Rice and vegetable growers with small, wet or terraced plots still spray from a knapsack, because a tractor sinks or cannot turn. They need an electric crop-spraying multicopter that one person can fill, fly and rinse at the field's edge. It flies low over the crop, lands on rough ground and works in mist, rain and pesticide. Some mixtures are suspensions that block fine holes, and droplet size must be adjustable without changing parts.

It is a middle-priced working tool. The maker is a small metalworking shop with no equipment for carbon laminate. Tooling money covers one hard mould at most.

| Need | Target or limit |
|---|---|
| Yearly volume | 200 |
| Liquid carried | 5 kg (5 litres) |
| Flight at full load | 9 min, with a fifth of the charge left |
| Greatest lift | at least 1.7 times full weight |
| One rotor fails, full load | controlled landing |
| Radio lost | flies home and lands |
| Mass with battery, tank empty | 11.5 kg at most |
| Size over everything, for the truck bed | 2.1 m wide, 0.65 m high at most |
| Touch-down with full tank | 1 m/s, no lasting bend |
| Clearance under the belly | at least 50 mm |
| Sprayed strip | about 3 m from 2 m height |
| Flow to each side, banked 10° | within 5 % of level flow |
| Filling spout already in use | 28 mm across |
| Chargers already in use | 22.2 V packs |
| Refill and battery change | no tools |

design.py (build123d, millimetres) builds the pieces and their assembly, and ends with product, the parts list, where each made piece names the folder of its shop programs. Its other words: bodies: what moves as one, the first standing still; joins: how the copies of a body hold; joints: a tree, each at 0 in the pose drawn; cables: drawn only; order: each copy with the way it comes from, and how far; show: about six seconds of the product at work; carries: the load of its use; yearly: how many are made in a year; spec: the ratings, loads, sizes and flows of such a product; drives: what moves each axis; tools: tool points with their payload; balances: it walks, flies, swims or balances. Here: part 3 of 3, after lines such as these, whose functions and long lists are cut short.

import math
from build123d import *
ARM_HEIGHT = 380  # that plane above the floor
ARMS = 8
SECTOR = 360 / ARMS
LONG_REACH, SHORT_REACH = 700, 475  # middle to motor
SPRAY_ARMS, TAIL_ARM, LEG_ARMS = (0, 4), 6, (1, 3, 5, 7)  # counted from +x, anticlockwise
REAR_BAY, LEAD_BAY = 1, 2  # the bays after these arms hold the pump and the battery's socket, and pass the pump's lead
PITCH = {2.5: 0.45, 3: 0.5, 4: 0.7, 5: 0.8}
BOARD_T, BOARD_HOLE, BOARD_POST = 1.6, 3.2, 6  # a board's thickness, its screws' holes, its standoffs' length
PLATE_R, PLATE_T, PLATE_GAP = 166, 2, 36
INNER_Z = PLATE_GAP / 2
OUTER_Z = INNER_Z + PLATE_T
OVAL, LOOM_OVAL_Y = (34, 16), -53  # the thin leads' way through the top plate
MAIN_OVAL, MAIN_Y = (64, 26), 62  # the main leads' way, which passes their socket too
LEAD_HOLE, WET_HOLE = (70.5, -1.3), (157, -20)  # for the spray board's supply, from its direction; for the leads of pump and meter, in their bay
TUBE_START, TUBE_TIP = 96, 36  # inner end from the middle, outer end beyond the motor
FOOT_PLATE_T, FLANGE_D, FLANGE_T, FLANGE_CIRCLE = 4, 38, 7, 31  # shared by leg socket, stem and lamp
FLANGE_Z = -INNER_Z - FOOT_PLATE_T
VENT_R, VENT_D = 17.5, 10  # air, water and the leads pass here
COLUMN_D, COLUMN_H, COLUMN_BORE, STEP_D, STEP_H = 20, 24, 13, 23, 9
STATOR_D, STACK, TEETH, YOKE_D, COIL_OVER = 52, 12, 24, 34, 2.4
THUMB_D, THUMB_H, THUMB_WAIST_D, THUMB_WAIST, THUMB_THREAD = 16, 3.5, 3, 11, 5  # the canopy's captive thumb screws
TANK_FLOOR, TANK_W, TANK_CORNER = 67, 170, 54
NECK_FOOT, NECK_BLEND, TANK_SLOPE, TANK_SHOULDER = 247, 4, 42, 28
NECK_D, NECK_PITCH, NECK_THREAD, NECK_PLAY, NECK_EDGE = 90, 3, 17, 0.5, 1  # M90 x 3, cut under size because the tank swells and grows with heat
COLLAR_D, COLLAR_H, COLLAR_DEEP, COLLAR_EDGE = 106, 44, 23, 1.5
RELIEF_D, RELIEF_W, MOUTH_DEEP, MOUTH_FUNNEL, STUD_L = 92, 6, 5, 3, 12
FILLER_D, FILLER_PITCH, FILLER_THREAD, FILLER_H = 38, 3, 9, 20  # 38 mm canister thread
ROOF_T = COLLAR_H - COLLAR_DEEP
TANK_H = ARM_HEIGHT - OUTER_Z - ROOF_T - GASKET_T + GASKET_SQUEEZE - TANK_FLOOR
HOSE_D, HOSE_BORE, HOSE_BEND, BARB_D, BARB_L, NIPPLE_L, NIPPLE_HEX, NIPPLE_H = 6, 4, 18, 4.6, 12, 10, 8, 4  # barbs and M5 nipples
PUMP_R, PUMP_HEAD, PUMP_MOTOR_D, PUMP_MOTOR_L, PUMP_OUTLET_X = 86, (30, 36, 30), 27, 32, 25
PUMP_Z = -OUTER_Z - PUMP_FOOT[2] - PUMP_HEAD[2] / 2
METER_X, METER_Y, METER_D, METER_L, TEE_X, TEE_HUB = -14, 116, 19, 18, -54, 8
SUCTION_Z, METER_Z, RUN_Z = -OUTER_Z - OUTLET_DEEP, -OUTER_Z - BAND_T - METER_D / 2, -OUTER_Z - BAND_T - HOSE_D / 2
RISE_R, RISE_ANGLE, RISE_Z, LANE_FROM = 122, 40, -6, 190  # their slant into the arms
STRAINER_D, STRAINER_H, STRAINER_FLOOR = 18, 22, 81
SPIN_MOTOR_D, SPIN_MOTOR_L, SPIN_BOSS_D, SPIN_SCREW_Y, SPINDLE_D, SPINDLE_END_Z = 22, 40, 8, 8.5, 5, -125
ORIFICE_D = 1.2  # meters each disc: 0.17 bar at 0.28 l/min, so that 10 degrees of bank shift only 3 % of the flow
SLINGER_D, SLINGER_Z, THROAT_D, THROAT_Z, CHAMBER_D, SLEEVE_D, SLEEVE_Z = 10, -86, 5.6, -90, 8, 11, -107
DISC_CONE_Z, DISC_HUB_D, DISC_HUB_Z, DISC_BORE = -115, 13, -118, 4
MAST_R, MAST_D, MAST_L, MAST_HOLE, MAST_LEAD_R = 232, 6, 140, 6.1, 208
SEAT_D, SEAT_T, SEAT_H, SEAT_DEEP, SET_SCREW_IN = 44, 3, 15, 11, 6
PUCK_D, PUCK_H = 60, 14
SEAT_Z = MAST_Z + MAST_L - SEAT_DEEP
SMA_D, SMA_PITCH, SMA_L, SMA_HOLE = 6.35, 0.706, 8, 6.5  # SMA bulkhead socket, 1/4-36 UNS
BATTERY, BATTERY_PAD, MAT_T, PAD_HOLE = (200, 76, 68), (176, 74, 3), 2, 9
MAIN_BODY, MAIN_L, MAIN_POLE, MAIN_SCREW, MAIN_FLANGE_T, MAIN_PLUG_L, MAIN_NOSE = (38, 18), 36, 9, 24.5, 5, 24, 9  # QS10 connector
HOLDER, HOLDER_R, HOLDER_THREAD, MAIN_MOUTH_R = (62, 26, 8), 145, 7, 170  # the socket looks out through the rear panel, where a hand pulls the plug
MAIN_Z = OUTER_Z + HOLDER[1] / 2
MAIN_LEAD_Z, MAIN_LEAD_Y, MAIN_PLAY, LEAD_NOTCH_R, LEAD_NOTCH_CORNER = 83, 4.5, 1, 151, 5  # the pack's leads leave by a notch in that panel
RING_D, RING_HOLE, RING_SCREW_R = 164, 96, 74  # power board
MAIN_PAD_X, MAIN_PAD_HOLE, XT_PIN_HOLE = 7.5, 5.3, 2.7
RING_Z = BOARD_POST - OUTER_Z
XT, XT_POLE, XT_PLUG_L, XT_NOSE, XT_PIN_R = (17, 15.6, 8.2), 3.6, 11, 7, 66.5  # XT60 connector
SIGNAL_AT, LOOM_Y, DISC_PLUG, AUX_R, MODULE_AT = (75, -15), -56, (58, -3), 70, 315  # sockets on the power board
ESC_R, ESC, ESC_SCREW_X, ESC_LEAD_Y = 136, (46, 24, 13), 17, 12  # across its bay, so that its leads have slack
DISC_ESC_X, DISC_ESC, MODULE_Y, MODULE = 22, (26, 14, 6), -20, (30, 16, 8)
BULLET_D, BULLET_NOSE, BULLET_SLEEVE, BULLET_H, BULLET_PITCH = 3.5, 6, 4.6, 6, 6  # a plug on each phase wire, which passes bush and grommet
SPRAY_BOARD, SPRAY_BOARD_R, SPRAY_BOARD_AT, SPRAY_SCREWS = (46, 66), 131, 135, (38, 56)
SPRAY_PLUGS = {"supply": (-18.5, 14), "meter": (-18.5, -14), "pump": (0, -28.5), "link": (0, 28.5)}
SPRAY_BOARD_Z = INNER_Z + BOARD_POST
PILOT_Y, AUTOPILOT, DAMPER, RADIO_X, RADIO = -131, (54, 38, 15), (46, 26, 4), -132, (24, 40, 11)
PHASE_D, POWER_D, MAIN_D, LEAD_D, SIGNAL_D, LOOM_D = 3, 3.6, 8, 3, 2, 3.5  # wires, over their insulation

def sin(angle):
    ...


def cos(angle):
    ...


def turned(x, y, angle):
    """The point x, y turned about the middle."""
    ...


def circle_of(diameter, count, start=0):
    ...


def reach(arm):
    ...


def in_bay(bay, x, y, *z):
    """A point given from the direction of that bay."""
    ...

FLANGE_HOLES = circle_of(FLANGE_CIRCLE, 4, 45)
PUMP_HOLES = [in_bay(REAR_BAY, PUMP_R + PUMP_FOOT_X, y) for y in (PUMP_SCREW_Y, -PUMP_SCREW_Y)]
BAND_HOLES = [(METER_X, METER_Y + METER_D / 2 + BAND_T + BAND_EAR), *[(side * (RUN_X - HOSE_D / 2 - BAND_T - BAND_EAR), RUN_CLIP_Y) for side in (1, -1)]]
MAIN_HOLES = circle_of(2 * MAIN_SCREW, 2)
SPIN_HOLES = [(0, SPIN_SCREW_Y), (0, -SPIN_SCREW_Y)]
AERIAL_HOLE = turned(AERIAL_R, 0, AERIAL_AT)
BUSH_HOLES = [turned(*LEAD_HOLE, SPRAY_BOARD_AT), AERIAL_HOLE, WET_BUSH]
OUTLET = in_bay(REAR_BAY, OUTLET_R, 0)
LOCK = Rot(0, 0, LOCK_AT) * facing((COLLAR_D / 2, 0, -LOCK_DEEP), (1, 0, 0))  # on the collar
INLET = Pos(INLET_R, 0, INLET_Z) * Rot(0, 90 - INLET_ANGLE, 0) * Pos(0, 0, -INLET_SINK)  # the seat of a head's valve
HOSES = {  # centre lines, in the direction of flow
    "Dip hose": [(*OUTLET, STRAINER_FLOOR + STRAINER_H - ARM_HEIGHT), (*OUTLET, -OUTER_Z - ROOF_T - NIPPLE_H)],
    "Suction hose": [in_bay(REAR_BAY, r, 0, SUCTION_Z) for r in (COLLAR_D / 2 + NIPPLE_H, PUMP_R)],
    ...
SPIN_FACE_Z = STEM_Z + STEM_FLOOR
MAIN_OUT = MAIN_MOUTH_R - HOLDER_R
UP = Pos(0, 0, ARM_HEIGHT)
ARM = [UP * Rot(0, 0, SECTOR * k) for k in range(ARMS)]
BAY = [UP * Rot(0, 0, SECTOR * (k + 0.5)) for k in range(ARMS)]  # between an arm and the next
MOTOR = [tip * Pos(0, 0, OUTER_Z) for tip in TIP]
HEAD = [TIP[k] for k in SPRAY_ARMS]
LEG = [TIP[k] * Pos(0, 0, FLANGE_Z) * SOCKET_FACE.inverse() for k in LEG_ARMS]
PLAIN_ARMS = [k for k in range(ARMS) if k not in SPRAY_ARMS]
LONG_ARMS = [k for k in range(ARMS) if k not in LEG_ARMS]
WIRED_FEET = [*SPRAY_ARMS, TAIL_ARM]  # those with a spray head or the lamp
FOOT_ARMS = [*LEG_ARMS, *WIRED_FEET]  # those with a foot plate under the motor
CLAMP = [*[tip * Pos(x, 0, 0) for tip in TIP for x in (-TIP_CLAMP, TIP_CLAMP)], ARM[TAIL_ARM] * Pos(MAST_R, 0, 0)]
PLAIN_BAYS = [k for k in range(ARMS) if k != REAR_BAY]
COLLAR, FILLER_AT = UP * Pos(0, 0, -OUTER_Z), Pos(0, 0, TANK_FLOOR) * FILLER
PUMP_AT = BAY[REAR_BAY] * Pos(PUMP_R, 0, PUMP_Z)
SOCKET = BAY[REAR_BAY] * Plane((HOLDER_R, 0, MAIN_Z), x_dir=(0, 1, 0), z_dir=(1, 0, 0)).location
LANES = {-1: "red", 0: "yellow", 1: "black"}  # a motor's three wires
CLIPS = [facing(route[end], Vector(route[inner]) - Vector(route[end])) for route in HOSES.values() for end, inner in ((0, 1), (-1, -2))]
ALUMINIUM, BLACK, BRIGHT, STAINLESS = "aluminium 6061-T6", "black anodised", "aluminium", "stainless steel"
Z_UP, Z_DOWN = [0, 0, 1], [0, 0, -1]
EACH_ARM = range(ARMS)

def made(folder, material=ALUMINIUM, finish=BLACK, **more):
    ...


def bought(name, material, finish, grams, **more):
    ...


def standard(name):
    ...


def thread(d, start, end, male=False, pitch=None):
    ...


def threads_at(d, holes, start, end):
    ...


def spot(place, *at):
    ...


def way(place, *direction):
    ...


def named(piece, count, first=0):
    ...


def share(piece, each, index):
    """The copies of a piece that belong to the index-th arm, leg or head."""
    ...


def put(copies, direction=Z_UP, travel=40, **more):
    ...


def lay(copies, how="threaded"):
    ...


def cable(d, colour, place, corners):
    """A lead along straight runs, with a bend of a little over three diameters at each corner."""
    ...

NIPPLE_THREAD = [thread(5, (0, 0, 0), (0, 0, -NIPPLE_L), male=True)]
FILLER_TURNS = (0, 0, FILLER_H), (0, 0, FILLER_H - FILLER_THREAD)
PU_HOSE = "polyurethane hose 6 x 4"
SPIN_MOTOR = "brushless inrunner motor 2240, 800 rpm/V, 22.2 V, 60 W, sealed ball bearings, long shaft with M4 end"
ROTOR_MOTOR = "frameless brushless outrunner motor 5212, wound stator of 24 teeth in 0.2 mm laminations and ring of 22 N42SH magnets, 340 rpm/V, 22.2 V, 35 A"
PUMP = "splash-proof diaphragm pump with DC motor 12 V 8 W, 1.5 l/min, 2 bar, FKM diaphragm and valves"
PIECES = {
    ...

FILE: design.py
    "Tank": made("tank", "HDPE", "#b42c2a plastic", threads=[thread(NECK_D, (0, 0, TANK_H), (0, 0, TANK_H - NECK_THREAD), male=True, pitch=NECK_PITCH)]),
    "Collar": made("collar", "acetal (POM)", "black plastic", threads=[thread(NECK_D, (0, 0, MOUTH_DEEP - COLLAR_H), (0, 0, -ROOF_T - RELIEF_W), pitch=NECK_PITCH)]),
    "Neck gasket": made("neck_gasket", "rubber FKM", "black rubber"),
    "Stem": made("stem", finish=BRIGHT), "Feed body": made("feed_body", "acetal (POM)", "black plastic"), "Disc": made("disc", "acetal (POM)", "black plastic"),
    "Mast foot": made("mast_foot", finish=BRIGHT), "Mast": made("mast", "aluminium 7075-T6"), "Antenna seat": made("antenna_seat"),
    "Battery pad": made("battery_pad", "foam", "dark grey foam"), "Battery mat": made("battery_mat", "rubber EPDM", "black rubber"), "Damper": made("damper", "foam", "dark grey foam"),
    "Power board": made("power_board", "FR4", "green"), "Spray board": made("spray_board", "FR4", "green"),

    # A bought unit's material is that of its case or its wetted parts; windings, magnets, cells and circuits lie inside
    "Stator": bought(ROTOR_MOTOR, "copper on silicon steel", "copper", 105),
    "Magnet ring": bought(ROTOR_MOTOR, "steel and neodymium", "black paint", 55),
    "Bearing outer ring": {"bought": "BEARING 696"}, "Bearing inner ring": {"bought": "BEARING 696"}, "Shaft clip": standard("DIN6799 4"),
    "Shaft shim": bought("shim washer 6 x 8 x 0.2", "stainless steel 304", STAINLESS, 0.03),
    "Propeller CCW": bought("carbon propeller 17 x 5.8, anticlockwise", "carbon fibre", "dark grey plastic", 27),
    "Propeller CW": bought("carbon propeller 17 x 5.8, clockwise", "carbon fibre", "dark grey plastic", 27),
    "Disc motor": bought(SPIN_MOTOR, "stainless steel 304", STAINLESS, 52, threads=threads_at(2.5, SPIN_HOLES, SPIN_FACE_Z, SPIN_FACE_Z + 5.5)),
    "Disc spindle": bought(SPIN_MOTOR, "stainless steel 316", STAINLESS, 22, threads=[thread(DISC_BORE, (0, 0, SPINDLE_END_Z), (0, 0, DISC_HUB_Z + 2), male=True)]),
    "Pump": bought(PUMP, "PP", "dark grey plastic", 85), "Pump rotor": bought(PUMP, "stainless steel 304", STAINLESS, 25),
    "Flow meter": bought("turbine flow meter 0.2 to 2 l/min, Hall sensor, 5 V, 4 mm barbs", "acetal (POM)", "black plastic", 12),
    "Hose tee": bought("barbed tee for 4 mm hose", "acetal (POM)", "black plastic", 1),
    "Hose nipple": bought("hose barb M5 x 10, 4 mm hose, with FKM sealing ring", "stainless steel 316", STAINLESS, 3, threads=NIPPLE_THREAD),
    "Filler neck": bought("spin-weld filler neck, 38 mm thread, for a 36 mm hole", "HDPE", "#b42c2a plastic", 11, threads=[thread(FILLER_D, *FILLER_TURNS, True, FILLER_PITCH)]),
    "Filler cap": bought("canister cap, 38 mm thread", "PP", "black plastic", 6, threads=[thread(FILLER_D, *FILLER_TURNS, False, FILLER_PITCH)]),
    "Filler seal": bought("flat sealing ring 30 x 38 x 2 for a canister cap", "rubber FKM", "black rubber", 1.6),
    "Meter clip": bought("nylon P-clip 19 mm, 10 wide, M3", "PA6", "black plastic", 1.5, flexible=True),
    "Run clip": bought("nylon P-clip 6 mm, 10 wide, M3", "PA6", "black plastic", 0.7),
    "Drip valve": bought("anti-drip check valve M5 x 10, 4 mm barb, opens at 0.2 bar, FKM seals", "PP", "black plastic", 1.5, threads=NIPPLE_THREAD),
    "Breather": bought("two-way tank breather M5 x 10: vacuum valve and safety valve, opening at 0.02 and 0.05 bar, FKM", "PP", "black plastic", 1, threads=NIPPLE_THREAD),
    "Strainer": bought("suction strainer, 80 mesh, 4 mm barb", "stainless steel 316", STAINLESS, 14),
    **{name: bought(PU_HOSE, "TPU", "#e6e8c8 plastic", round(0.019 * Polyline(*route).length, 1), flexible=True, tube=HOSE_D) for name, route in HOSES.items()},
    "Hose clip": bought("single-ear hose clip 7 mm", "stainless steel 304", STAINLESS, 0.5),
    "Slinger": {"bought": "ORING 4.8x1.5", "material": "rubber FKM"},
    "Grommet": bought("rubber grommet for a 12 mm hole, 12 x 8, 1 mm panel", "rubber", "black rubber", 0.9, flexible=True),
    "Lead grommet": bought("sealing grommet for a 12 mm hole and a 3 mm lead, 1 mm panel", "rubber", "black rubber", 1, flexible=True),
    "Hose grommet": bought("oval rubber grommet for a 20 x 12 hole, 1 mm panel", "rubber", "black rubber", 1.2, flexible=True),
    "Floor grommet": bought("oval rubber grommet for a 20 x 12 hole, 2 mm panel", "rubber EPDM", "black rubber", 0.4),
    "Main grommet": bought("oval rubber grommet for a 64 x 26 hole, 2 mm panel", "rubber EPDM", "black rubber", 1.1),
    "Cable bush": bought("rubber cable bush for a 10 mm hole", "rubber EPDM", "black rubber", 0.2),
    "Oval grommet": bought("oval rubber grommet for a 34 x 16 hole, 2 mm panel", "rubber EPDM", "black rubber", 0.7),
    "End plug": bought("tube end plug for tube dia. 25 x 1", "TPE", "black rubber", 3.4),
    "Hose bush": bought("tube end plug for tube dia. 25 x 1, with a 6 mm bore", "TPE", "black rubber", 3.3),
    "Foot": bought("rubber bulb foot, 32 across, for tube dia. 22", "rubber EPDM", "black rubber", 22),
    "Canopy seal": bought("self-adhesive foam sealing tape 6 x 3", "foam", "black foam", 3),
    "Battery": bought("lithium polymer battery 6S, 22.2 V, 18 Ah, 20 C, with 175 A fuse, protection board, thermistor and balance lead", "lithium polymer cells", "blue plastic", 2200),
    "Battery strap": bought("hook-and-loop strap 20 x 350", "fabric", "black fabric", 7, flexible=True),
    "Battery socket": bought("anti-spark panel socket QS10, 180 A, 300 A peak, with M3 brass inserts", "PA6", "black plastic", 38, threads=threads_at(3, MAIN_HOLES, 0, -MAIN_FLANGE_T)),
    "Battery plug": bought("anti-spark plug QS10, 180 A, 300 A peak", "PA6", "black plastic", 32),
    "Controller socket": bought("right-angle board socket XT60PW, 45 A", "PA6", "yellow plastic", 4),
    "Current sensor": bought("current-sensing shunt 0.1 milliohm, 300 A peak, for soldering to a board", "copper", "copper", 1.6),
    "Controller plug": bought("plug XT60, 45 A", "PA6", "yellow plastic", 4),
    "Speed controller": bought("brushless speed controller 6S, 22.2 V, 40 A, potted in an aluminium case, with three 3.5 mm bullet sockets", "aluminium", "grey anodised", 28,
                               threads=threads_at(3, circle_of(2 * ESC_SCREW_X, 2), 0, 5.5)),
    "Motor plug": bought("bullet plug 3.5 mm, gold-plated, 50 A, in a shrink sleeve", "brass", "black plastic", 0.8),
    "Power module": bought("step-down power module 6S, 22.2 V, to 5 V 3 A, potted", "epoxy", "black plastic", 9),
    "Disc controller": bought("brushless speed controller 6S, 22.2 V, 6 A, potted", "epoxy", "black plastic", 5),
    "Flight controller": bought("flight controller 5 V 2 W, with gyroscopes, accelerometers and barometer, 12 outputs and an input for a current sensor", "aluminium", "grey anodised", 60),
    "Radio": bought("control and telemetry radio 2.4 GHz, 5 V 1 W", "ABS", "black plastic", 16),
    "Antenna": bought("satellite antenna with receiver and compass, 5 V 0.3 W", "ASA", "white plastic", 35),
    "Aerial": bought("stub aerial 2.4 GHz with knuckle and SMA bulkhead socket", "ASA", "black plastic", 10, threads=[thread(SMA_D, (0, 0, 0), (0, 0, SMA_L), True, SMA_PITCH)]),
    "Aerial nut": bought("SMA nut 1/4-36 UNS, 8 across flats", "brass", "brass", 0.4, threads=[thread(SMA_D, (0, 0, 0), (0, 0, 1.8), pitch=SMA_PITCH)]),
    "Canopy screw": bought("captive knurled thumb screw M4 x 16, low, with 5 mm of thread", "stainless steel 304", STAINLESS, 6.5,
                           threads=[thread(4, (0, 0, -THUMB_WAIST), (0, 0, -THUMB_WAIST - THUMB_THREAD), male=True)]),
    "Canopy retainer": bought("nylon retaining washer for an M4 captive screw", "PA6", "white plastic", 0.01, flexible=True),
    "Canopy washer": bought("sealing washer M4, 10 across, stainless steel with bonded EPDM", "stainless steel 304", STAINLESS, 0.5),
    "Panel washer": bought("large washer ISO 7093 for M3, 3.2 x 9 x 0.8", "stainless steel 304", STAINLESS, 0.35),
    "Lamp": bought("LED status lamp 5 V 0.5 W", "PC", "white plastic", 14, threads=threads_at(3, FLANGE_HOLES, 0, -FLANGE_T - 1)),
    "Rim standoff": bought("hexagon standoff M3 x 36, female-female, aluminium", "aluminium", "red anodised", 2.2, threads=[thread(3, (0, 0, 0), (0, 0, 10)), thread(3, (0, 0, PLATE_GAP), (0, 0, PLATE_GAP - 10))]),
    "Core standoff": bought("hexagon standoff M4 x 36 + 12, male-female, aluminium", "aluminium", "red anodised", 4.2, threads=[thread(4, (0, 0, 0), (0, 0, -STUD_L), male=True), thread(4, (0, 0, PLATE_GAP), (0, 0, PLATE_GAP - 10))]),
    # Screws in metal go in with medium-strength thread locker, which no join names; the canopy's go in dry, by hand, and the panels' have a nylon patch instead, which does the ASA no harm
    **{name: standard("ISO7380 M3x6") for name in ("Motor screw", "Board screw", "Controller screw", "Saddle screw")},
    **{name: standard("ISO7380 M3x8") for name in ("Deck screw", "Rim screw", "Tip clocking screw", "Pump screw", "Clip screw", "Holder screw")},
    **{name: standard("ISO7380 M3x10") for name in ("Foot plate screw", "Flange screw", "Panel screw", "Root clocking screw")},
    **{name: standard("ISO7380 M3x30") for name in ("Root screw", "Mount screw", "Mast screw")},
    **{name: standard("ISO7380 M4x10") for name in ("Core screw", "Post screw", "Tank lock screw")},
    "Socket screw": standard("ISO7380 M3x12"), "Propeller screw": standard("ISO7380 M3x14"),
    "Head screw": standard("ISO4762 M2.5x25"), "Leg bolt": standard("ISO4762 M4x35"), "Set screw": standard("ISO4026 M3x4"),
    "Leg nut": standard("ISO10511 M4"), "Disc nut": standard("ISO10511 M4"), "Disc washer": standard("ISO7089 M4"),
    "Drive pin": standard("ISO2338 1.5x8"), "Clinch nut": standard("CLINCH M3"), "Board standoff": standard("STANDOFF M3x6"),
}

TUBES = dict(zip([k for k in LONG_ARMS if k != TAIL_ARM] + [TAIL_ARM, *LEG_ARMS], named("Long arm", 3) + ["Tail arm-1"] + named("Short arm", 4)))
PROPS = dict(zip([*LONG_ARMS, *LEG_ARMS], named("Propeller CCW", 4) + named("Propeller CW", 4)))
PLUGS = dict(zip([*PLAIN_ARMS, *SPRAY_ARMS], named("End plug", 6) + named("Hose bush", 2)))
PANELS = dict(zip([*PLAIN_BAYS, REAR_BAY], named("Side panel", ARMS - 1) + ["Plug panel-1"]))
GROMMETS = [  # each with its arm, and the side that it goes in from
    *[(grommet, k, Z_UP) for grommet, k in zip(named("Grommet", ARMS) + ["Lead grommet-1"], [*EACH_ARM, TAIL_ARM])],
    *[(grommet, k, Z_DOWN) for grommet, k in zip(named("Grommet", len(LONG_ARMS), ARMS) + named("Hose grommet", 2), [*LONG_ARMS, *SPRAY_ARMS])]]
BUSHES = named("Cable bush", ARMS + len(WIRED_FEET) + len(BUSH_HOLES) + 1)

DECK_BUSHES, FLOOR_BUSH = BUSHES[ARMS + len(WIRED_FEET):-1], BUSHES[-1]
CLINCH_NUTS = named("Clinch nut", len(PUMP_HOLES + BAND_HOLES))
BARBS = ["Strainer-1", "Hose nipple-1", "Hose nipple-2", "Pump-1", "Pump-1", "Flow meter-1", "Flow meter-1", "Hose tee-1", "Hose tee-1", "Drip valve-1", "Hose tee-1", "Drip valve-2"]
HOSE_ENDS = [f"{name}-1" for name in HOSES for _ in range(2)]

BODIES = {
    "frame": [],
    **{f"rotor {k + 1}": [*(f"{piece}-{k + 1}" for piece in ("Motor shaft", "Motor cap", "Magnet ring", "Shaft shim", "Shaft clip", "Propeller plate")), PROPS[k],
                          *share("Bearing inner ring", 2, k), *share("Propeller screw", 2, k)] for k in EACH_ARM},
    **{f"disc {n}": [f"{piece}-{n}" for piece in ("Disc spindle", "Slinger", "Disc washer", "Drive pin", "Disc", "Disc nut")] for n in (1, 2)},
    "pump rotor": ["Pump rotor-1"],
    "tank": ["Tank-1", "Filler neck-1"],
    "filler cap": ["Filler cap-1", "Filler seal-1"],
    "tank lock": ["Tank lock screw-1"],
}

JOINS = [
    *[[grommet, TUBES[k], "snap"] for grommet, k, _ in GROMMETS],
    *[[bush, plate, "press"] for bush, plate in zip(BUSHES, named("Motor plate", ARMS) + named("Foot plate", len(WIRED_FEET), len(LEG_ARMS)) + ["Top plate-1"] * len(BUSH_HOLES) + ["Lower plate-1"])],
    *[[grommet, "Top plate-1", "snap"] for grommet in ("Oval grommet-1", "Main grommet-1")],
    *[[grommet, "Lower plate-1", "snap"] for grommet in named("Floor grommet", 2)],
    *[[PLUGS[k], TUBES[k], "press"] for k in EACH_ARM],
    *[[ring, f"Motor base-{k + 1}", "press"] for k in EACH_ARM for ring in share("Bearing outer ring", 2, k)],
    *[[f"{a}-{k + 1}", f"{b}-{k + 1}", how] for k in EACH_ARM for a, b, how in (
        ("Stator", "Motor base", "glue"), ("Magnet ring", "Motor cap", "glue"), ("Motor shaft", "Motor cap", "press"), ("Shaft clip", "Motor shaft", "snap"))],
    *[[part, "Power board-1", "solder"] for part in named("Controller socket", ARMS) + ["Current sensor-1"]],
    *[[f"Foot-{n}", f"Leg-{n}", "press"] for n in (1, 2, 3, 4)],
    *[[f"Slinger-{n}", f"Disc spindle-{n}", "press"] for n in (1, 2)],
    *[[tube, fitting, "press"] for tube, fitting in zip(HOSE_ENDS, BARBS)],
    *[[clip, tube, "crimp"] for clip, tube in zip(named("Hose clip", len(CLIPS)), HOSE_ENDS)],
    ["Meter clip-1", "Flow meter-1", "clamp"], ["Run clip-1", "Right hose-1", "clamp"], ["Run clip-2", "Left hose-1", "clamp"],
    *[[f"Canopy retainer-{n}", f"Canopy screw-{n}", "press"] for n in (1, 2, 3, 4)],
    ["Filler neck-1", "Tank-1", "weld"], ["Filler seal-1", "Filler cap-1", "press"],
    *[[insert, "Lower plate-1", "press"] for insert in share("Board standoff", 4, 0) + CLINCH_NUTS],
    *[[post, "Top plate-1", "press"] for post in share("Board standoff", 4, 1)],
    ["Battery mat-1", "Battery pad-1", "glue"], ["Canopy seal-1", "Canopy-1", "glue"],
    # These are stuck on with double-sided tape, and peel off
    *[[stuck, "Top plate-1", "glue"] for stuck in ("Battery pad-1", "Damper-1", "Radio-1")],
    *[[controller, "Lower plate-1", "glue"] for controller in named("Disc controller", 2) + ["Power module-1"]],
    ["Flight controller-1", "Damper-1", "glue"], ["Antenna-1", "Antenna seat-1", "glue"],
    # Plugs hold by their sprung contacts and pull out by hand; their contacts and keys are not drawn
    *[[f"Controller plug-{k + 1}", f"Controller socket-{k + 1}", "press"] for k in EACH_ARM],
    *[[plug, f"Speed controller-{k + 1}", "press"] for k in EACH_ARM for plug in share("Motor plug", len(LANES), k)],
    ["Battery plug-1", "Battery socket-1", "press"],
    # A strap runs through two slots of the top plate and closes on itself by hook and loop; it is drawn as a closed band
    *[[strap, "Battery-1", "tie"] for strap in named("Battery strap", 2)],
    # The gasket is bent to pass the thread, whose crests then keep it in the relief
    ["Neck gasket-1", "Collar-1", "press"],
]

LOCK_OUT = 360 * 14  # fourteen turns take the tank's lock screw out
JOINTS = [
    *[{"name": f"rotor {k + 1}", "type": "hinge", "on": "frame", "moves": f"rotor {k + 1}", "at": spot(MOTOR[k], 0, 0, COLUMN_H / 2), "axis": Z_DOWN if k in LEG_ARMS else Z_UP} for k in EACH_ARM],
    *[{"name": f"disc {n + 1}", "type": "hinge", "on": "frame", "moves": f"disc {n + 1}", "at": spot(head, 0, 0, SPIN_FACE_Z), "axis": Z_UP} for n, head in enumerate(HEAD)],
    {"name": "pump", "type": "hinge", "on": "frame", "moves": "pump rotor", "at": spot(PUMP_AT, PUMP_HEAD[0], 0, 0), "axis": way(PUMP_AT, 1, 0, 0)},
    {"name": "tank lock", "type": "screw", "on": "frame", "moves": "tank lock", "at": spot(COLLAR * LOCK, 0, 0, 0), "axis": way(COLLAR * LOCK, 0, 0, 1), "pitch": PITCH[4],
     "range": [0, LOCK_OUT], "comes_out": True},
    {"name": "tank neck", "type": "screw", "on": "frame", "moves": "tank", "at": [0, 0, TANK_FLOOR + TANK_H], "axis": Z_UP, "pitch": NECK_PITCH,
     "range": [-360 * NECK_THREAD / NECK_PITCH, 0], "after": {"tank lock": LOCK_OUT}, "comes_out": True, "holds_by": ["Neck gasket-1", "Tank-1"]},
    {"name": "filler cap", "type": "screw", "on": "tank", "moves": "filler cap", "at": spot(FILLER_AT, 0, 0, FILLER_H), "axis": way(FILLER_AT, 0, 0, 1), "pitch": FILLER_PITCH,
     "range": [0, 360 * FILLER_THREAD / FILLER_PITCH], "comes_out": True, "holds_by": ["Filler seal-1", "Filler neck-1"]},
]

# Rotors: 0.028 N m an ampere, 20 A rated, 32 A peak, 6300 rpm. Discs: 0.012 N m an ampere, 2.5 A and 5 A, 16000 rpm. Pump: 3500 rpm.
DRIVES = [
    *[{"joint": f"rotor {k + 1}", "by": [f"Stator-{k + 1}", f"Magnet ring-{k + 1}"], "rated": 0.56, "peak": 0.9, "speed": 6300 * 6} for k in EACH_ARM],
    *[{"joint": f"disc {n}", "by": [f"Disc motor-{n}", f"Disc spindle-{n}"], "rated": 0.03, "peak": 0.06, "speed": 16000 * 6} for n in (1, 2)],
    {"joint": "pump", "by": ["Pump-1", "Pump rotor-1"], "rated": 0.012, "peak": 0.04, "speed": 3500 * 6},
]

RING_TOP = RING_Z + BOARD_T
SPRAY_TOP = SPRAY_BOARD_Z + BOARD_T


def phase_wire(arm, lane, colour):
    """From its plug, round into the arm's mouth, and up through the grommet to the stator; lane: -1, 0 or 1."""
    top, across = ESC[2] + BULLET_H - INNER_Z, lane * (PHASE_D + 0.2)
    inside, rise = (lane * 1.6, 0 if lane else 2.7), reach(arm) - VENT_R + (0.9 if lane else -1.8)
    plug, bend = in_bay(0, ESC_R, -lane * BULLET_PITCH), RING_D / 2 + across
    return cable(PHASE_D, colour, ARM[arm], [(*plug, top), (*plug, top + 11.5), in_bay(0, bend, -across, 3), (bend, *inside), (rise, *inside), (rise, inside[0], OUTER_Z + STEP_H - COIL_OVER)])


def controller_lead(y):
    """From a plug on the power board to its speed controller, with a jog that gives as the plug is pulled."""
    plug, side = RING_D / 2 + XT_PLUG_L, ESC_R - ESC[1] / 2
    return [(plug, y, XT_Z), (plug + 7, y, XT_Z), (side - 7, ESC_LEAD_Y + y, XT_Z), (side, ESC_LEAD_Y + y, XT_Z)]


def spray_plug(name, z):
    x, y = SPRAY_PLUGS[name]
    return (*turned(SPRAY_BOARD_R + x, y, SPRAY_BOARD_AT), z)


def wet_lead(y, low, high, plug):
    """The last corners of a lead from under the lower plate: up through the bushes of both plates, and over to the spray board."""
    return [*[in_bay(LEAD_BAY, WET_HOLE[0], WET_HOLE[1] + y, z) for z in (low, high)], spray_plug(plug, high), spray_plug(plug, SPRAY_TOP)]


def battery_lead(side):
    """From the pack's side, out through the panel's notch and round into the plug; side: 1 plus, -1 minus."""
    y, pole, back, angle = -side * MAIN_LEAD_Y, -side * MAIN_POLE, MAIN_MOUTH_R + MAIN_PLUG_L, SECTOR * (REAR_BAY + 0.5)
    return [((BATTERY[1] / 2 - y * cos(angle)) / sin(angle), y, MAIN_LEAD_Z), (back + 25, y, MAIN_LEAD_Z), (back + 25, pole, MAIN_Z), (back, pole, MAIN_Z)]


def socket_lead(side):
    """From the power board, up through the grommet and over to the socket's solder cup."""
    back = MAIN_MOUTH_R - MAIN_L
    return [(side * MAIN_PAD_X, MAIN_Y, RING_TOP), (side * MAIN_PAD_X, MAIN_Y, MAIN_Z), *[in_bay(REAR_BAY, r, -side * MAIN_POLE, MAIN_Z) for r in (back - 25, back)]]


def tail_lead(x, z):
    """The last corners of a lead from the tail arm: in through its mouth, up through the grommet, into the flight controller."""
    return [(x / 5, -TUBE_START + 6, z), (x, -72, z), (x, LOOM_OVAL_Y + 3, z), (x, LOOM_OVAL_Y + 3, PILOT_Z), (x, PILOT_Y + AUTOPILOT[1] / 2, PILOT_Z)]


PILOT_Z = OUTER_Z + DAMPER[2] + AUTOPILOT[2] / 2
XT_Z, MODULE_TOP, POLES = RING_TOP + XT[2] / 2, MODULE[2] - INNER_Z, {1: "red", -1: "black"}
MODULE_PLUG = turned(AUX_R, 0, MODULE_AT)

# Rails
#   22.2 V: the battery, through its 175 A fuse, 6 AWG leads, its anti-spark plug outside the rear panel and 6 AWG leads to the power board.
#     90 A in loaded hover, 163 A with every drive at its rating, 256 A for seconds.
#     By the current sensor on the power board, the flight controller allows more than 160 A for two seconds in any twenty, then cuts back lift.
#     The sensor is a shunt that gives 16 mV at 160 A; its amplifier sits on the power board too and, like the fuses there, is not drawn.
#   5 V, 3 A, for the controls alone: the power module, on a fuse and a latching plug of its own on the power board. No fault of the spray side reaches it.
#   12 V, 3 A, for the pump, and from it 5 V, 0.1 A, for the flow meter: the spray board, behind another self-resetting 2 A fuse.
# Loads
#   Rotor motors: a 40 A speed controller each, by three 16 AWG phase wires with bullet plugs; fed by 14 AWG and an XT60 from the power board.
#   Disc motors: a 6 A controller each, by a three-core lead in the arm; fed through a 5 A fuse and a 10 A latching plug on the power board.
#   Pump: a MOSFET on the spray board, by a two-core lead.   Flow meter: 5 V and a pulse input on the spray board, by a three-core lead.
#   Flight controller: 5 V from the power module; pump signal and flow pulses by the link to the spray board; its ten motor signals, and the current sensor's reading, by the loom to and from the power board.
#   Antenna, lamp and radio: 5 V and data from the flight controller; the aerial by coaxial lead from the radio.
# Stopping
#   Lost radio or a low battery stops only the pump and the discs: the rotors run on, and the craft hovers, returns by its satellite receiver and lands.
#   The rotors stop when it is disarmed after landing, or by the guarded stop switch on the transmitter. There are no brakes or encoders.
#   The battery's plug is the isolator: it goes in last, with the canopy shut, and pulling it by hand cuts every drive.
# The thin leads end in keyed JST plugs, of which only the sockets on the boards are drawn
CABLES = [
    *[phase_wire(k, lane, colour) for k in EACH_ARM for lane, colour in LANES.items()],
    *[cable(POWER_D, colour, bay, controller_lead(side * XT_POLE)) for bay in BAY for side, colour in POLES.items()],
    *[cable(SIGNAL_D, "white", bay, [(*SIGNAL_AT, RING_TOP), (*SIGNAL_AT, -3.5), (85, -14, -3.5), (100, -10, XT_Z), (ESC_R - ESC[1] / 2, -10, XT_Z)]) for bay in BAY],
    *[cable(MAIN_D, colour, BAY[REAR_BAY], battery_lead(side)) for side, colour in POLES.items()],
    *[cable(MAIN_D, colour, UP, socket_lead(side)) for side, colour in POLES.items()],
    *[cable(LEAD_D, "grey", ARM[k], [(*DISC_PLUG, RING_TOP), (*DISC_PLUG, 9), (DISC_ESC_X + 6, DISC_PLUG[1], 9), (DISC_ESC_X + 6, DISC_PLUG[1], DISC_ESC[2] - INNER_Z)]) for k in SPRAY_ARMS],
    *[cable(LEAD_D, "black", ARM[k], [(DISC_ESC_X + DISC_ESC[0] / 2, 4, -14), (39, 4, -14), (48, 7, -8), (78, 7, -8), (TUBE_START, 6.5, -3), (LANE_FROM, 6.5, -3), (LANE_FROM + 40, 1, -4.5),
                                      (LONG_REACH, 1, -4.5), (LONG_REACH, 1, SPIN_FACE_Z + SPIN_MOTOR_L)]) for k in SPRAY_ARMS],
    cable(LEAD_D, "red", UP, [(*MODULE_PLUG, RING_TOP), (*MODULE_PLUG, 9), (18, -42, 9), (9, MODULE_Y, 9), (9, MODULE_Y, MODULE_TOP)]),
    cable(LEAD_D, "red", UP, [(-12, MODULE_Y, MODULE_TOP), (-12, MODULE_Y, 4), (-12, LOOM_OVAL_Y, 4), (-12, LOOM_OVAL_Y, PILOT_Z), (-12, PILOT_Y + AUTOPILOT[1] / 2, PILOT_Z)]),
    cable(LOOM_D, "grey", UP, [(0, LOOM_Y, RING_TOP), (0, LOOM_Y, PILOT_Z), (0, PILOT_Y + AUTOPILOT[1] / 2, PILOT_Z)]),
    cable(LEAD_D, "red", UP, [(*turned(AUX_R, 0, SPRAY_BOARD_AT), RING_TOP), (*turned(AUX_R, 0, SPRAY_BOARD_AT), 46), spray_plug("supply", 46), spray_plug("supply", SPRAY_TOP)]),
    cable(SIGNAL_D, "black", UP, [(METER_X - 6.5, METER_Y + METER_D / 2, METER_Z), (METER_X - 6.5, METER_Y + METER_D, METER_Z), *wet_lead(2, METER_Z, 40, "meter")]),
    cable(LEAD_D, "black", UP, [*[in_bay(REAR_BAY, PUMP_R + 54, y, PUMP_Z) for y in (PUMP_MOTOR_D / 2, PUMP_MOTOR_D)], *wet_lead(-1.5, METER_Z, 46, "pump")]),
    cable(LEAD_D, "grey", UP, [spray_plug("link", SPRAY_TOP), spray_plug("link", 48), (-116, -44, 48), (-70, PILOT_Y + 7, PILOT_Z), (-AUTOPILOT[0] / 2, PILOT_Y + 7, PILOT_Z)]),
    cable(LEAD_D, "grey", UP, [(RADIO_X, -RADIO[1] / 2, 26), (RADIO_X, -44, 26), (-72, PILOT_Y - 5, PILOT_Z), (-AUTOPILOT[0] / 2, PILOT_Y - 5, PILOT_Z)]),
    cable(SIGNAL_D, "black", UP, [(RADIO_X - 6, RADIO[1] / 2, 28), (RADIO_X - 6, 26, 28), (*AERIAL_HOLE, 28), (*AERIAL_HOLE, SMA_L - OUTER_Z)]),
    cable(LEAD_D, "black", UP, [(-SEAT_D / 2 - 3, -MAST_R + 6, SEAT_Z + SEAT_H), (-SEAT_D / 2 - 3, -MAST_R + 6, SEAT_Z), (-12, -MAST_LEAD_R - 8, 100), (0, -MAST_LEAD_R, 40), (0, -MAST_LEAD_R, 5.8), *tail_lead(7, 5.8)]),
    cable(LEAD_D, "black", UP, [(0, -LONG_REACH, FLANGE_Z), (0, -LONG_REACH, -4), *tail_lead(-7, -4)]),
]


def motor_steps(k):
    """A rotor motor, built on the bench and screwed to its plate."""
    n = k + 1
    rings = list(zip(share("Bearing outer ring", 2, k), share("Bearing inner ring", 2, k)))
    return [
        {"group": f"bell {n}", "steps": [put(f"Motor cap-{n}"), put(f"Motor shaft-{n}"), put(f"Magnet ring-{n}", Z_DOWN)]},
        {"group": f"motor {n}", "steps": [put(f"Motor base-{n}"), put(list(rings[0]), Z_DOWN), put(list(rings[1])), put(f"Stator-{n}"), put(f"@bell {n}"), put(f"Shaft shim-{n}", Z_DOWN),
                                          {"put": [f"Shaft clip-{n}"], "path": [way(MOTOR[k], -6, 0, 0), [0, 0, -10]]}, put(f"Motor plate-{n}", Z_DOWN), put(share("Motor screw", 4, k), Z_DOWN), put(BUSHES[k], Z_DOWN)]},
    ]


def arm_steps(k):
    """An arm with its grommets, its motor and the plug in its end. It is laid in its saddles, over the clocking screw, and clamped at once."""
    return [
        *motor_steps(k),
        {"group": f"arm {k + 1}", "steps": [
            put(TUBES[k]), *[put(grommet, side) for grommet, arm, side in GROMMETS if arm == k], put(PLUGS[k], way(ARM[k], 1, 0, 0)),
            put(share("Clamp saddle", 2, k), Z_DOWN), put(f"Tip clocking screw-{k + 1}", Z_DOWN), put(share("Clamp cap", 2, k)), put(f"@motor {k + 1}"), put(share("Mount screw", 4, k))]},
        put(f"@arm {k + 1}"), put(share("Root cap", 2, k)), put(share("Root screw", 4, k), Z_DOWN),
    ]


def leg_steps(n):
    across = way(LEG[n], 0, 1, 0)
    return {"group": f"leg {n + 1}", "steps": [
        put(f"Leg socket-{n + 1}"), put(f"Foot plate-{n + 1}"), put(share("Flange screw", 4, n)), put(f"Leg-{n + 1}", way(LEG[n], 0, 0, -1)),
        put(f"Leg bolt-{n + 1}", across), put(f"Leg nut-{n + 1}", [-v for v in across]), put(f"Foot-{n + 1}", way(LEG[n], 0, 0, -1))]}


def head_steps(n):
    one, plate = n + 1, len(LEG_ARMS) + n
    return {"group": f"head {one}", "steps": [
        put(f"Stem-{one}"), put([f"Disc motor-{one}", f"Disc spindle-{one}"], travel=110), put(f"Slinger-{one}", Z_DOWN, 50), put(f"Feed body-{one}", Z_DOWN, 50), put(share("Head screw", 2, n), Z_DOWN),
        put(f"Drip valve-{one}", way(HEAD[n] * INLET, 0, 0, 1)), put(f"Disc washer-{one}", Z_DOWN), put(f"Drive pin-{one}", way(HEAD[n], 1, 0, 0)), put(f"Disc-{one}", Z_DOWN), put(f"Disc nut-{one}", Z_DOWN),
        put(f"Foot plate-{plate + 1}"), put(share("Flange screw", 4, plate)), put(BUSHES[ARMS + n])]}


def hose_clips(name):
    return lay(share("Hose clip", 2, list(HOSES).index(name)))


X_PLUS, X_MINUS, OUTWARD = [1, 0, 0], [-1, 0, 0], way(BAY[REAR_BAY], 1, 0, 0)

# The frame is built on a stand, which holds the lower plate by its rim and has a rest under each arm.
# Hose clips are threaded on before their hose is pushed home, and pinched afterwards, all in the open; each is listed once, after its hose
ORDER = [
    put("Lower plate-1"), put(share("Board standoff", 4, 0), Z_DOWN), put(CLINCH_NUTS + named("Floor grommet", 2) + [FLOOR_BUSH]), put("Aerial-1", Z_DOWN), put("Aerial nut-1"),
    put(named("Root saddle", 2 * ARMS)), put(named("Root clocking screw", ARMS) + named("Saddle screw", ARMS), Z_DOWN),
    {"group": "power board", "steps": [put("Power board-1"), put(named("Controller socket", ARMS) + ["Current sensor-1"])]},
    put("@power board"), put(share("Board screw", 4, 0)), put(named("Speed controller", ARMS)), put(named("Controller screw", 2 * ARMS), Z_DOWN),
    *[{"put": [f"Controller plug-{k + 1}"], "path": [way(BAY[k], XT_NOSE + 1, 0, 0), [0, 0, 40]]} for k in EACH_ARM],
    put(named("Disc controller", 2) + ["Power module-1"]),
    *[step for k in EACH_ARM for step in arm_steps(k)], put(named("Motor plug", len(LANES) * ARMS)),
    {"group": "collar", "steps": [
        put("Collar-1"), put("Breather-1", [0, 1, 0]), put("Hose nipple-1", Z_DOWN, 50), put("Hose nipple-2", OUTWARD), put("Neck gasket-1", Z_DOWN),
        put("Suction hose-1", OUTWARD), put(["Pump-1", "Pump rotor-1"], OUTWARD), hose_clips("Suction hose")]},
    put("@collar", Z_DOWN), put(named("Core standoff", 4)), put(named("Pump screw", 2), Z_DOWN),
    {"group": "meter", "steps": [
        put("Flow meter-1"), put("Meter clip-1", X_PLUS), put("Link hose-1", X_MINUS), put("Hose tee-1", X_MINUS), hose_clips("Link hose"), put("Pressure hose-1", X_PLUS)]},
    {"put": ["@meter"], "path": [way(BAY[REAR_BAY], 0, BARB_L + 1, 0), [0, 0, -40]]}, hose_clips("Pressure hose"),
    *[step for n in range(len(LEG_ARMS)) for step in (leg_steps(n), put(f"@leg {n + 1}", Z_DOWN))],
    *[step for n in range(len(SPRAY_ARMS)) for step in (head_steps(n), put(f"@head {n + 1}", Z_DOWN))],
    {"group": "lamp", "steps": [put("Lamp-1"), put(f"Foot plate-{len(FOOT_ARMS)}"), put(share("Flange screw", 4, len(FOOT_ARMS) - 1)), put(BUSHES[ARMS + len(SPRAY_ARMS)])]},
    put("@lamp", Z_DOWN), put(named("Foot plate screw", 4 * len(FOOT_ARMS)), Z_DOWN, 15),
    put(named("Run clip", 2), Z_DOWN), *[step for name in ("Right hose", "Left hose") for step in (lay(f"{name}-1"), hose_clips(name))], put(named("Clip screw", len(BAND_HOLES)), Z_DOWN),
    {"group": "deck", "steps": [
        put("Top plate-1"), put(share("Board standoff", 4, 1), Z_DOWN), put(named("Canopy post", 4) + ["Socket holder-1"]), put(named("Post screw", 4) + named("Holder screw", 2), Z_DOWN),
        put(named("Rim standoff", ARMS), Z_DOWN), put(named("Rim screw", ARMS)), put(DECK_BUSHES + ["Oval grommet-1", "Main grommet-1"])]},
    put("@deck"), put(named("Deck screw", 4 * ARMS) + named("Core screw", 4)),
    {"put": ["Battery socket-1"], "path": [way(SOCKET, 0, 0, -MAIN_OUT - 1), [0, 0, 40]]}, put(named("Socket screw", 2), OUTWARD),
    put(["Battery pad-1", "Damper-1", "Radio-1", "Spray board-1"]), put(["Flight controller-1", "Battery mat-1"]), put(share("Board screw", 4, 1)),
    *[put(PANELS[k], way(BAY[k], 1, 0, 0), 60) for k in EACH_ARM], put(named("Panel washer", ARMS), Z_DOWN, 15), put(named("Panel screw", ARMS), Z_DOWN, 15),
    put(f"Clamp saddle-{len(CLAMP)}", Z_DOWN), put(f"Clamp cap-{len(CLAMP)}"), put("Mast foot-1"), put(named("Mast screw", 2)),
    put("Mast-1"), put("Antenna seat-1"), put(named("Set screw", 2), [0, -1, 0], 10), put("Antenna-1"),
    {"group": "dip hose", "steps": [put("Strainer-1"), put("Dip hose-1"), lay("Hose clip-1")]},
    put("@dip hose", Z_DOWN), lay("Hose clip-2"),
    {"group": "filler cap", "steps": [put("Filler cap-1"), put("Filler seal-1", way(FILLER_AT, 0, 0, -1))]},
    {"group": "tank", "steps": [put("Tank-1"), put("Filler neck-1", way(FILLER_AT, 0, 0, 1)), put("@filler cap", way(FILLER_AT, 0, 0, 1))]},
    put("@tank", Z_DOWN, TANK_H), put("Tank lock screw-1", way(COLLAR * LOCK, 0, 0, 1), 15),
    put("Battery-1", travel=90), lay(named("Battery strap", 2), "tied"),
    {"group": "canopy", "steps": [put("Canopy-1"), put("Canopy seal-1", Z_DOWN, 90), put(named("Canopy washer", 4)), put(named("Canopy screw", 4)), put(named("Canopy retainer", 4), Z_DOWN)]},
    put("@canopy", travel=100),
    put([PROPS[k] for k in EACH_ARM]), put(named("Propeller plate", ARMS)), put(named("Propeller screw", 2 * ARMS)),
    put("Battery plug-1", OUTWARD),
]


def running(rotors, spray):
    """All rotors, and the pump and discs, so many turns on."""
    return {**{f"rotor {k + 1}": 360 * rotors for k in EACH_ARM}, "disc 1": 720 * spray, "disc 2": 720 * spray, "pump": 360 * spray}


product = {
    "name": "Eight-rotor crop sprayer",
    "yearly": 200,
    "pieces": PIECES,
    "bodies": BODIES,
    "joins": JOINS,
    "joints": JOINTS,
    "drives": DRIVES,
    "tools": [{"on": "Tank-1", "at": [0, 0, TANK_FLOOR + NECK_FOOT / 2], "payload_kg": 5}],
    "balances": True,
    "cables": CABLES,
    "order": ORDER,
    "show": [{"light": True, "seconds": 0.5}, {"move": running(1, 0), "seconds": 1.5}, {"move": running(4, 2), "seconds": 3, "steady": True}, {"move": running(5, 2), "seconds": 1.5}],
    "carries": [{"on": ["Tank-1"], "newtons": 50}],
    "spec": {
        "grams": 10250,  # an estimate, with the battery and an empty tank
        "size": [None, None, ARM_HEIGHT + SEAT_Z + SEAT_H + PUCK_H],
        "volts": 22.2, "watts": 2000, "run_hours": 0.15,
        "loads": [*[{"on": f"Motor base-{k + 1}", "newtons": 35, "way": Z_UP} for k in (0, 1)],  # a rotor's full thrust
                  {"in": "Tank-1", "bar": 0.08}],  # the pump sucks from it: it bears only the liquid's head and what the breather holds
        "flows": [{"of": "water", "bar": 2, "in": [*OUTLET, STRAINER_FLOOR + STRAINER_H + 2], "out": spot(head, 0, (CHAMBER_D + SPINDLE_D) / 4, SLEEVE_Z + 2), "bore": ORIFICE_D} for head in HEAD],
    },
}
